**Extended 1250 µl pipette tip, without filter**

**Who needs it and why**
- Laboratory staff who pipette from deep, narrow tubes. With ordinary tips the pipette's shaft touches the tube wall and carries sample over.
- The product is a clear, single-use tip for hand pipettes.

**What it must do**
- Reach the bottom of a tube 90 mm deep with a 10.8 mm bore, while the pipette stays outside.
- Handle 50 to 1250 µl. A full load stays at least 10 mm below the pipette's cone.
- Show 200, 500 and 1000 µl by eye, within 5%.
- Seal with a push of 30 N or less, and come off with 20 N or less after that push.
- Stay sealed when its end touches a vessel wall with 0.5 N sideways.
- Bear a firm 50 N push while standing in the rack.
- Come apart by hand if loose tips slide into each other in the bag.

**What it must fit**
- Universal 1000 µl cone: 6.8 mm across at its end, widening 0.07 mm per mm, 9 mm deep in the tip. Diameters vary by 0.03 mm either way.
- Ejector sleeve: bore under 8.8 mm, starts 0.5 to 2 mm above the seated tip, travels 4 mm.
- Standard rack: 7.9 mm holes at 9 mm pitch, 75 mm free below the deck.

**Environment**
- Autoclave at 121 °C for 20 minutes.
- Water, ethanol and bleach.

**Volume, cost and waste**
- 50 million a year.
- Factory cost: 1 euro cent a tip, before racking.
- At most 1.1 g of plastic a tip.

**Who makes it**
- We make disposable laboratory plastics in our own clean room.
- One machine is free, for 4,000 hours a year.
- There is no labour for hand work on single tips.

The designer's answer:

**What the brief fixes**

The tip has three neighbours: cone, ejector sleeve and rack. Heights below are measured from the orifice.

- Reach: more than 90 mm of tip below the pipette.
- Rack: no more than 75 mm may hang below the deck, so a tip this long must stand well above it.
- Width: under 9 mm, or neighbours in the rack touch.
- Loads: 50 N down onto the rack, 0.5 N sideways at the orifice, and the stretch from the cone.

I make the tip 102 mm long. With the orifice on the bottom of a 90 mm tube, 12 mm stands out. The rack seat goes at 73.5 mm, which leaves 1.5 mm above the rack's floor. A seat 10 mm below the rim would need 92 mm of room.

This gives three lengths: an end cone of 25 mm, a barrel of 48.5 mm and a collar of 28.5 mm.

**Options weighed**

| Question | Option | At the brief's limits | Result |
|---|---|---|---|
| Seal | Plain taper, 9 mm long | About 20 N of wall pressure per mm gives 180 N, and a 42 N push | Over 30 N |
| | Separate soft ring | A second piece and an assembly step | Works against 1 cent |
| | Moulded rings | About 24 N | Chosen |
| End of push | Hard stop at 9 mm | A cone 0.03 mm slim loses all 0.03 mm of press | Leaks |
| | Taper only | The same cone seats 0.43 mm deeper | Chosen |
| Rack seat | Plain 8.0 mm shoulder | 50 N on 1.25 mm² is 40 MPa | Yields at about 30 |
| | Whole collar foot 8.5 mm | Wall 1.02 mm all round, about 0.07 g more than ribs | More resin |
| | 8.0 mm shoulder with eight ribs | 20 MPa | Chosen |
| Marks | Printed | An extra operation | Works against 1 cent |
| | Steps in the wall | Come with the moulding | Chosen |

**Gripping a cone that varies**

Four rounded rings sit 1.8 to 3.6 mm below the rim, at 0.6 mm pitch. Their crests follow the cone's taper but are 0.03 mm smaller than the seated cone. The cone slides freely for 8.6 mm, then stretches the collar by 0.03/7.2, or 0.4%, which polypropylene springs back from.

With a modulus of 1300 MPa, a 0.65 mm wall and a 4.0 mm mean radius, the pressure is 1300 × 0.65 × 0.015 / 4.0² = 0.79 MPa. The stretch spreads over about 4 mm of collar: 2π × 4.0 × 4 × 0.79 ≈ 79 N.

The rings alone are a short base for a long tip. A side load of 0.5 N, 99 mm below them, asks for 0.5 × 99.3 / 1.8 ≈ 28 N on the end rings, and each is pressed with only about 20 N. So the bore also grips the cone's end. It is 6.79 mm there, a press of 0.01 mm, worth about 25 N. The base grows to 6.3 mm, and the side load puts 7 to 8 N on each support.

At a friction of 0.2, and with the taper's slope of 0.035, mounting takes 104 × 0.235 ≈ 24 N and ejection 104 × 0.165 ≈ 17 N.

After a full 30 N push, ejection would take 21 N, which is 1 N too much. Before release, the tip needs a polypropylene grade with a friction of 0.17 or less on the cone, for 30 × 0.135 / 0.205 ≈ 19.8 N, and a test of that ejection and of any slip additive, which could cloud the wall or get into the sample. The model doesn't specify such a low-friction grade yet.

The mouth flares from 7.5 to 8.0 mm over 1.4 mm, which gives the 6.8 mm cone end 0.6 mm a side to find its way in.

**Standing in the rack**

The 8.0 mm shoulder overlaps the 7.9 mm hole by 0.05 mm a side. Eight ribs reach out to 8.5 mm and bring the bearing area to about 2.5 mm²: 50 / 2.5 = 20 MPa. A 0.3 mm cove under the shoulder centres the tip with 0.05 mm of play a side.

The ribs run up the collar and fade out at the 8.8 mm rim. Rims stand 0.2 mm apart at the rack's pitch, or 0.1 mm with the play taken up.

**Tips that slide into each other**

The rib ends land on the other tip's rim. Without them, an 8.0 mm shoulder would meet an 8.0 mm mouth and find nothing to stand on. The barrel is 7.2 mm at the top, so the inner tip clears the rings by about 0.10 mm and the guide by 0.06 mm on the diameter. A 7.3 mm barrel on the same end cone would wedge in the guide.

**Room for the liquid**

The bore widens from 0.6 mm at the orifice to 4.0 mm at 25 mm and 6.1 mm at the shoulder. It holds 1108 µl up to there, and the last 142 µl stand in the collar, up to 78 mm. The cone's end is at 93 mm. The step inside the shoulder slopes, so it drains.

The end is 1.1 mm across. A drop clinging to it weighs at most π × 1.1 mm × 0.072 N/m, or 25 mg. A 2.2 mm end could hold back 50 µl, the whole smallest dose.

The barrel wall is 0.44 to 0.55 mm. Carrying the collar's 0.78 mm down the barrel would add about 0.24 g and break the 1.1 g limit. At the orifice the wall is 0.25 mm. Touching off with 0.5 N bends the end cone hardest about 5 mm up, where the stress is 2.5 N·mm / 0.49 mm³ ≈ 5 MPa.

The marks are at 30.8, 48.5 and 69.7 mm. Each is a rounded step, 0.05 mm high and 0.5 mm long, that faces the orifice.

**Material and process**

| Piece | Count | Material | Process |
|---|---|---|---|
| Tip | 1 | Medical polypropylene, clear | Injection moulding, 32 cavities |

Polypropylene bears the autoclave, ethanol and bleach, and is clear enough in thin walls to show the level. Polystyrene is clearer but softens at about 100 °C.

At a cycle of up to 8 s, 32 cavities need 50,000,000 / 32 × 8 s ≈ 3,470 hours. Sixteen would need over 4,000 hours even at 5 s.

**What the mould asks of the shape**

- The mould parts at the rim, so no seam runs along the tip. Everything outside must widen toward the rim: the collar has 0.8° of draft, the barrel 1.2°, and the polished rib crests 0.3°. The marks are steps because a raised band would be an undercut.
- One long core forms the bore and leaves through the mouth. Its point sits in a bush at the cavity's foot, which holds it central for the thin end.
- The rings are the only undercut, about 2% of the diameter. They are rounded and strip off while warm.
- The gate is on a rib, 6.3 mm below the rim, clear of rings and sample. Melt runs from the thick collar to the thin end, where the air leaves round the core's point.
- The flat rim, 0.4 mm wide, takes the stripper and later the ejector sleeve.

**From mould to pipette**

There are no bought parts and nothing to assemble. The line strips the tips, checks straightness, flash and orifice by camera, and racks or bags them. The user pushes the cone into a racked tip.

**Check against the brief**

| Target | Verdict |
|---|---|
| 90 mm reach in a 10.8 mm bore | Met: 102 mm long, at least 1.0 mm clear a side |
| 1250 µl, 10 mm below the cone | Met: 15 mm, and 14.7 mm with the slimmest cone |
| Clean delivery from 50 µl | To be tested |
| Marks within 5% | Met on nominal sizes; half a mark's length is under 2% at 200 µl |
| Push 30 N, ejection 20 N | Missed at the limit: estimated at 24 and 17 N, but a full 30 N push would need 21 N to eject; friction to be tested |
| Sealed at 0.5 N sideways | To be tested |
| 50 N in the rack | Met for a straight push: 20 MPa against about 30. A slanting push loads one side more; that is still to be worked out, and the rib ends widened if it yields |
| Loose tips come apart | Not shown: 0.06 mm clear on nominal sizes, but the tolerances of barrel and guide must be set to fit within that; bent tips to be tested |
| Cone variation | Met at the rings, which keep their press as the seat moves 0.43 mm; the guide loses its press on the thickest cone |
| Ejector sleeve | Met for travel: at least 1.5 mm is left after contact, and release takes 0.4 mm. Not shown for catching the rim with bores near 8.8 mm |
| Rack pitch and depth | Met: rims 0.1 mm apart with the play taken up, 1.5 mm above the floor |
| 121 °C, ethanol, bleach | Met by the material; straightness after autoclaving to be tested |
| 1.1 g | Met: 0.96 g |
| 4,000 machine hours, no hand work | Met at cycles up to 8 s |
| 1 cent | Not costed; served by one piece, 32 cavities, ribs and moulded marks. Resin, machine hours and mould must be priced before release |

Weak spots still open:

- Without a hard stop, ejection follows the push at about 0.7 of it. After a firm 50 N push it needs about 35 N; the buyer has to say whether that will do.
- A cone 0.03 mm oversize seats 0.43 mm higher, and its end only just touches the guide, with no press. The sideways test must include such cones, and also cones with a steeper taper and a slimmer end, which leave play there.
- A sleeve bored close to 8.8 mm catches only the rim's outer edge. At 8.75 mm, 20 N on 0.69 mm² is already 29 MPa, so a wider bore can crush the edge and slip past. The buyer must name the largest bore, or the rim must grow, for which the rack leaves under 0.1 mm.
- The marks are faint, and serve only as a check by eye. Users have to try them on moulded tips; if they can't find them, the steps must be higher.

design.py (build123d, millimetres) builds the pieces and their assembly, and ends with product, the parts list, where each made piece names the folder of its shop programs. Its other words: bodies: what moves as one, the first standing still; order: each copy with the way it comes from, and how far; yearly: how many are made in a year; spec: the ratings, loads, sizes and flows of such a product.

FILE: design.py
"""Extended 1250 µl pipette tip: one moulding in clear polypropylene."""
from math import atan, degrees, pi, radians, tan

from build123d import *


# Outside; heights are measured from the orifice
LENGTH = 102
RIM_D = 8.8  # under the rack's pitch of 9
SHOULDER_Z = 73.5
BARREL_D = 7.2  # a nested tip's barrel clears the rings and the guide
KNEE_Z = 25  # where the barrel blends into the end cone
KNEE_D = 4.9
KNEE_R = 60
END_D = 1.1

# The shoulder and the rib ends stand on the rack's deck, and bear the mounting push together
RACK_HOLE = 7.9  # the standard "tip hole 1000"
SHOULDER_D = RACK_HOLE + 0.1
SHOULDER_R = 0.3  # this cove under the shoulder centres the tip in the hole

# Bore
MOUTH_D = 8.0
LEAD_IN = 1.4
SOCKET_D = 7.5
STEP_H = 0.6  # the step inside the shoulder slopes, so that it drains
STEP_R = 0.5
BARREL_BORE = 6.1
KNEE_BORE = 4.0
ORIFICE_D = 0.6

# Sealing rings; their crests lie on the "tip 1000" socket taper, for the universal "tip cone 1000"
SEAT_D = 7.4  # of that taper at the rim
SEAT_TAPER = 0.07  # on the diameter
SEAT_DEPTH = 9  # of the seated cone's end
RINGS = 4
RING_DEPTH = 1.8
RING_PITCH = 0.6
RING_R = 0.25  # rounded, to strip off the core
RING_ROOT_R = 0.1

# Guide: once the rings have sealed, the bore grips the cone's end too, so that the tip doesn't rock
CONE_END_D = 6.8  # of the standard "tip cone 1000"
GUIDE_PRESS = 0.01  # on the diameter; lighter than the rings', to keep ejection easy
GUIDE_D = CONE_END_D - GUIDE_PRESS
GUIDE_Z = LENGTH - SEAT_DEPTH
BORE_DRAFT = 0.5  # from the guide down to the step
SOCKET_FOOT_D = GUIDE_D - 2 * tan(radians(BORE_DRAFT)) * (GUIDE_Z - SHOULDER_Z - STEP_H)

# Ribs; they end at the shoulder and run out at the rim
RIBS = 8
RIB_FOOT_D = 8.5  # across their ends; the polished crests draw at 0.3 degrees
RIB_FOOT_W = 0.5  # of the crest
RIB_TOP_W = 1.0
RIB_FLANK = 30  # lean, which with the widening crest gives the flanks their draft
RIB_R = 0.15

# Graduations: rounded steps that face the orifice, so that they leave the cavity freely
MARKS_UL = (200, 500, 1000)
MARK_W = 0.5
MARK_H = 0.05

# Gate mark, on one rib
GATE_Z = 95.7
GATE_D = 0.5

BARREL_TAPER = (BARREL_D - KNEE_D - 2 * MARK_H * len(MARKS_UL)) / (SHOULDER_Z - KNEE_Z)
BORE_TAPER = (BARREL_BORE - KNEE_BORE) / (SHOULDER_Z - KNEE_Z)


def level(microlitres):
    """Height at which that volume stands in the barrel."""
    end_cone = pi / 12 * KNEE_Z * (ORIFICE_D**2 + ORIFICE_D * KNEE_BORE + KNEE_BORE**2)
    bore = (KNEE_BORE**3 + 12 / pi * BORE_TAPER * (microlitres - end_cone)) ** (1 / 3)
    return KNEE_Z + (bore - KNEE_BORE) / BORE_TAPER


MARK_TOPS = [level(microlitres) + MARK_W / 2 for microlitres in MARKS_UL]


def barrel_d(z):
    """The barrel's outside diameter just under that height."""
    return KNEE_D + BARREL_TAPER * (z - KNEE_Z) + 2 * MARK_H * sum(z > top for top in MARK_TOPS)


def corners(section, low, high):
    """A half section's corners between two heights, from the axis outward."""
    return section.vertices().filter_by_position(Axis.Y, low, high).sort_by(Axis.X)


def outer_form():
    """The tip's outside, which the cavity moulds."""
    with BuildPart() as outside:
        with BuildSketch(Plane.XZ) as section:
            steps = [(barrel_d(z) / 2 + rise, z) for z in MARK_TOPS for rise in (0, MARK_H)]
            Polygon((0, 0), (END_D / 2, 0), (KNEE_D / 2, KNEE_Z), *steps, (BARREL_D / 2, SHOULDER_Z),
                    (SHOULDER_D / 2, SHOULDER_Z), (RIM_D / 2, LENGTH), (0, LENGTH), align=None)
            fillet(corners(section, KNEE_Z - 1, KNEE_Z + 1), KNEE_R)
            fillet(corners(section, SHOULDER_Z - 1, SHOULDER_Z + 1)[0], SHOULDER_R)
            with Locations([(barrel_d(z) / 2, z) for z in MARK_TOPS]):
                Ellipse(MARK_H, MARK_W)
        revolve(axis=Axis.Z)

        with BuildPart(mode=Mode.PRIVATE) as rib:
            for z, d, width in ((SHOULDER_Z, RIB_FOOT_D, RIB_FOOT_W), (LENGTH, RIM_D, RIB_TOP_W)):
                with BuildSketch(Plane.XY.offset(z)) as profile:
                    root = width / 2 + (d - BARREL_D) / 2 * tan(radians(RIB_FLANK))
                    with BuildLine():
                        crest = CenterArc((0, 0), d / 2, -degrees(width / d), 2 * degrees(width / d))
                        Polyline(crest @ 1, (BARREL_D / 2, root), (BARREL_D / 2, -root), crest @ 0)
                    make_face()
                    fillet(profile.vertices().sort_by(Axis.X)[-2:], RIB_R)
            loft()
        with PolarLocations(0, RIBS):
            add(rib.part)
    return outside.part


def inner_form():
    """The room inside the tip, which the core moulds."""
    with BuildPart() as bore:
        with BuildSketch(Plane.XZ) as section:
            Polygon((0, 0), (ORIFICE_D / 2, 0), (KNEE_BORE / 2, KNEE_Z), (BARREL_BORE / 2, SHOULDER_Z),
                    (SOCKET_FOOT_D / 2, SHOULDER_Z + STEP_H), (GUIDE_D / 2, GUIDE_Z),
                    (SOCKET_D / 2, LENGTH - LEAD_IN), (MOUTH_D / 2, LENGTH), (0, LENGTH), align=None)
            fillet(corners(section, KNEE_Z - 1, KNEE_Z + 1), KNEE_R)
            fillet(corners(section, SHOULDER_Z - 1, SHOULDER_Z + 1), STEP_R)
            for ring in range(RINGS):
                depth = RING_DEPTH + ring * RING_PITCH
                with Locations(((SEAT_D - SEAT_TAPER * depth) / 2 + RING_R, LENGTH - depth)):
                    Circle(RING_R, mode=Mode.SUBTRACT)
            fillet(corners(section, LENGTH - depth - RING_R, LENGTH - RING_DEPTH + RING_R), RING_ROOT_R)
        revolve(axis=Axis.Z)
    return bore.part


def make_tip():
    with BuildPart() as tip:
        add(outer_form())
        with BuildSketch(Plane.YZ), Locations((0, GATE_Z)):
            Circle(GATE_D / 2)
        extrude(amount=RIM_D / 2)
        add(inner_form(), mode=Mode.SUBTRACT)
    return tip.part


SLOPE = (SHOULDER_D - KNEE_D) / 2 / (SHOULDER_Z - KNEE_Z)
LYING = Rot(X=degrees(atan(SLOPE)) - 90) * Pos(0, -SHOULDER_D / 2, -SHOULDER_Z) * Rot(Z=-90 - 180 / RIBS)


def on_axis(z):
    """The point of the lying tip's axis at that distance from the orifice."""
    return [round(v, 2) for v in (LYING * Pos(Z=z)).position]


if __name__ == "__main__":
    tip = make_tip()
    assembly = Compound(children=[
        LYING * tip,  # Tip-1
    ])

GRAMS = 0.96
WEIGHT = 0.009  # N
PRESS = 0.03  # of the seated cone in the rings, on the diameter
FIRST_TOUCH = round(SEAT_DEPTH - PRESS / SEAT_TAPER, 1)  # the cone meets the rings, then stretches the collar
PUSH_ON, PUSH_OFF = 24, 17  # N, rings and guide together, at a friction of 0.2
COLLAR = on_axis((SHOULDER_Z + LENGTH) / 2)

product = {
    "name": "Extended 1250 µl pipette tip",
    "yearly": 50_000_000,
    "pieces": {"Tip": {"folder": "tip", "material": "PP medical", "finish": "clear"}},
    "bodies": {"tip": ["Tip-1"]},
    "order": [{"put": ["Tip-1"]}],
    "spec": {
        "size": [RIM_D, LENGTH, None],
        "grams": GRAMS,
        # Rings, guide and rack seat are to the standard; length, long collar and flared mouth are the tip's own
        "mates": [["Tip-1", "tip 1000"]],
        "wetted": ["Tip-1"],
        "meets": ["water", "ethanol", "bleach", "autoclave"],
        "range_c": [-20, 121],
        "flows": [{"of": "water", "bar": 0.05, "in": on_axis(1), "out": on_axis(LENGTH - 1), "bore": ORIFICE_D}],
        # From "tip on", the hand holds the pipette, whose plunger also draws and delivers; "grip" is the tip
        "acts": [
            {"act": "lift", "mate": "bench", "from": 0, "to": 50, "grip": "Tip-1", "at": COLLAR,
             "by": ["weight"], "curve": [[0, WEIGHT], [50, WEIGHT]], "source": "worked"},
            {"act": "tip on", "mate": "tip cone 1000", "from": 0, "to": SEAT_DEPTH, "grip": "Tip-1", "at": COLLAR,
             "by": ["Tip-1"], "curve": [[0, 0], [FIRST_TOUCH, 0], [SEAT_DEPTH, PUSH_ON]], "source": "worked"},
            {"act": "lift out of rack", "mate": "tip hole 1000", "from": 0, "to": 75, "grip": "Tip-1", "at": COLLAR,
             "by": ["weight"], "curve": [[0, WEIGHT], [75, WEIGHT]], "source": "worked"},
            {"act": "tip eject", "mate": "tip cone 1000", "from": SEAT_DEPTH, "to": 0, "grip": "Tip-1",
             "at": on_axis(LENGTH), "by": ["Tip-1"], "curve": [[SEAT_DEPTH, PUSH_OFF], [FIRST_TOUCH, 0], [0, 0]],
             "source": "worked"},
        ],
    },
}
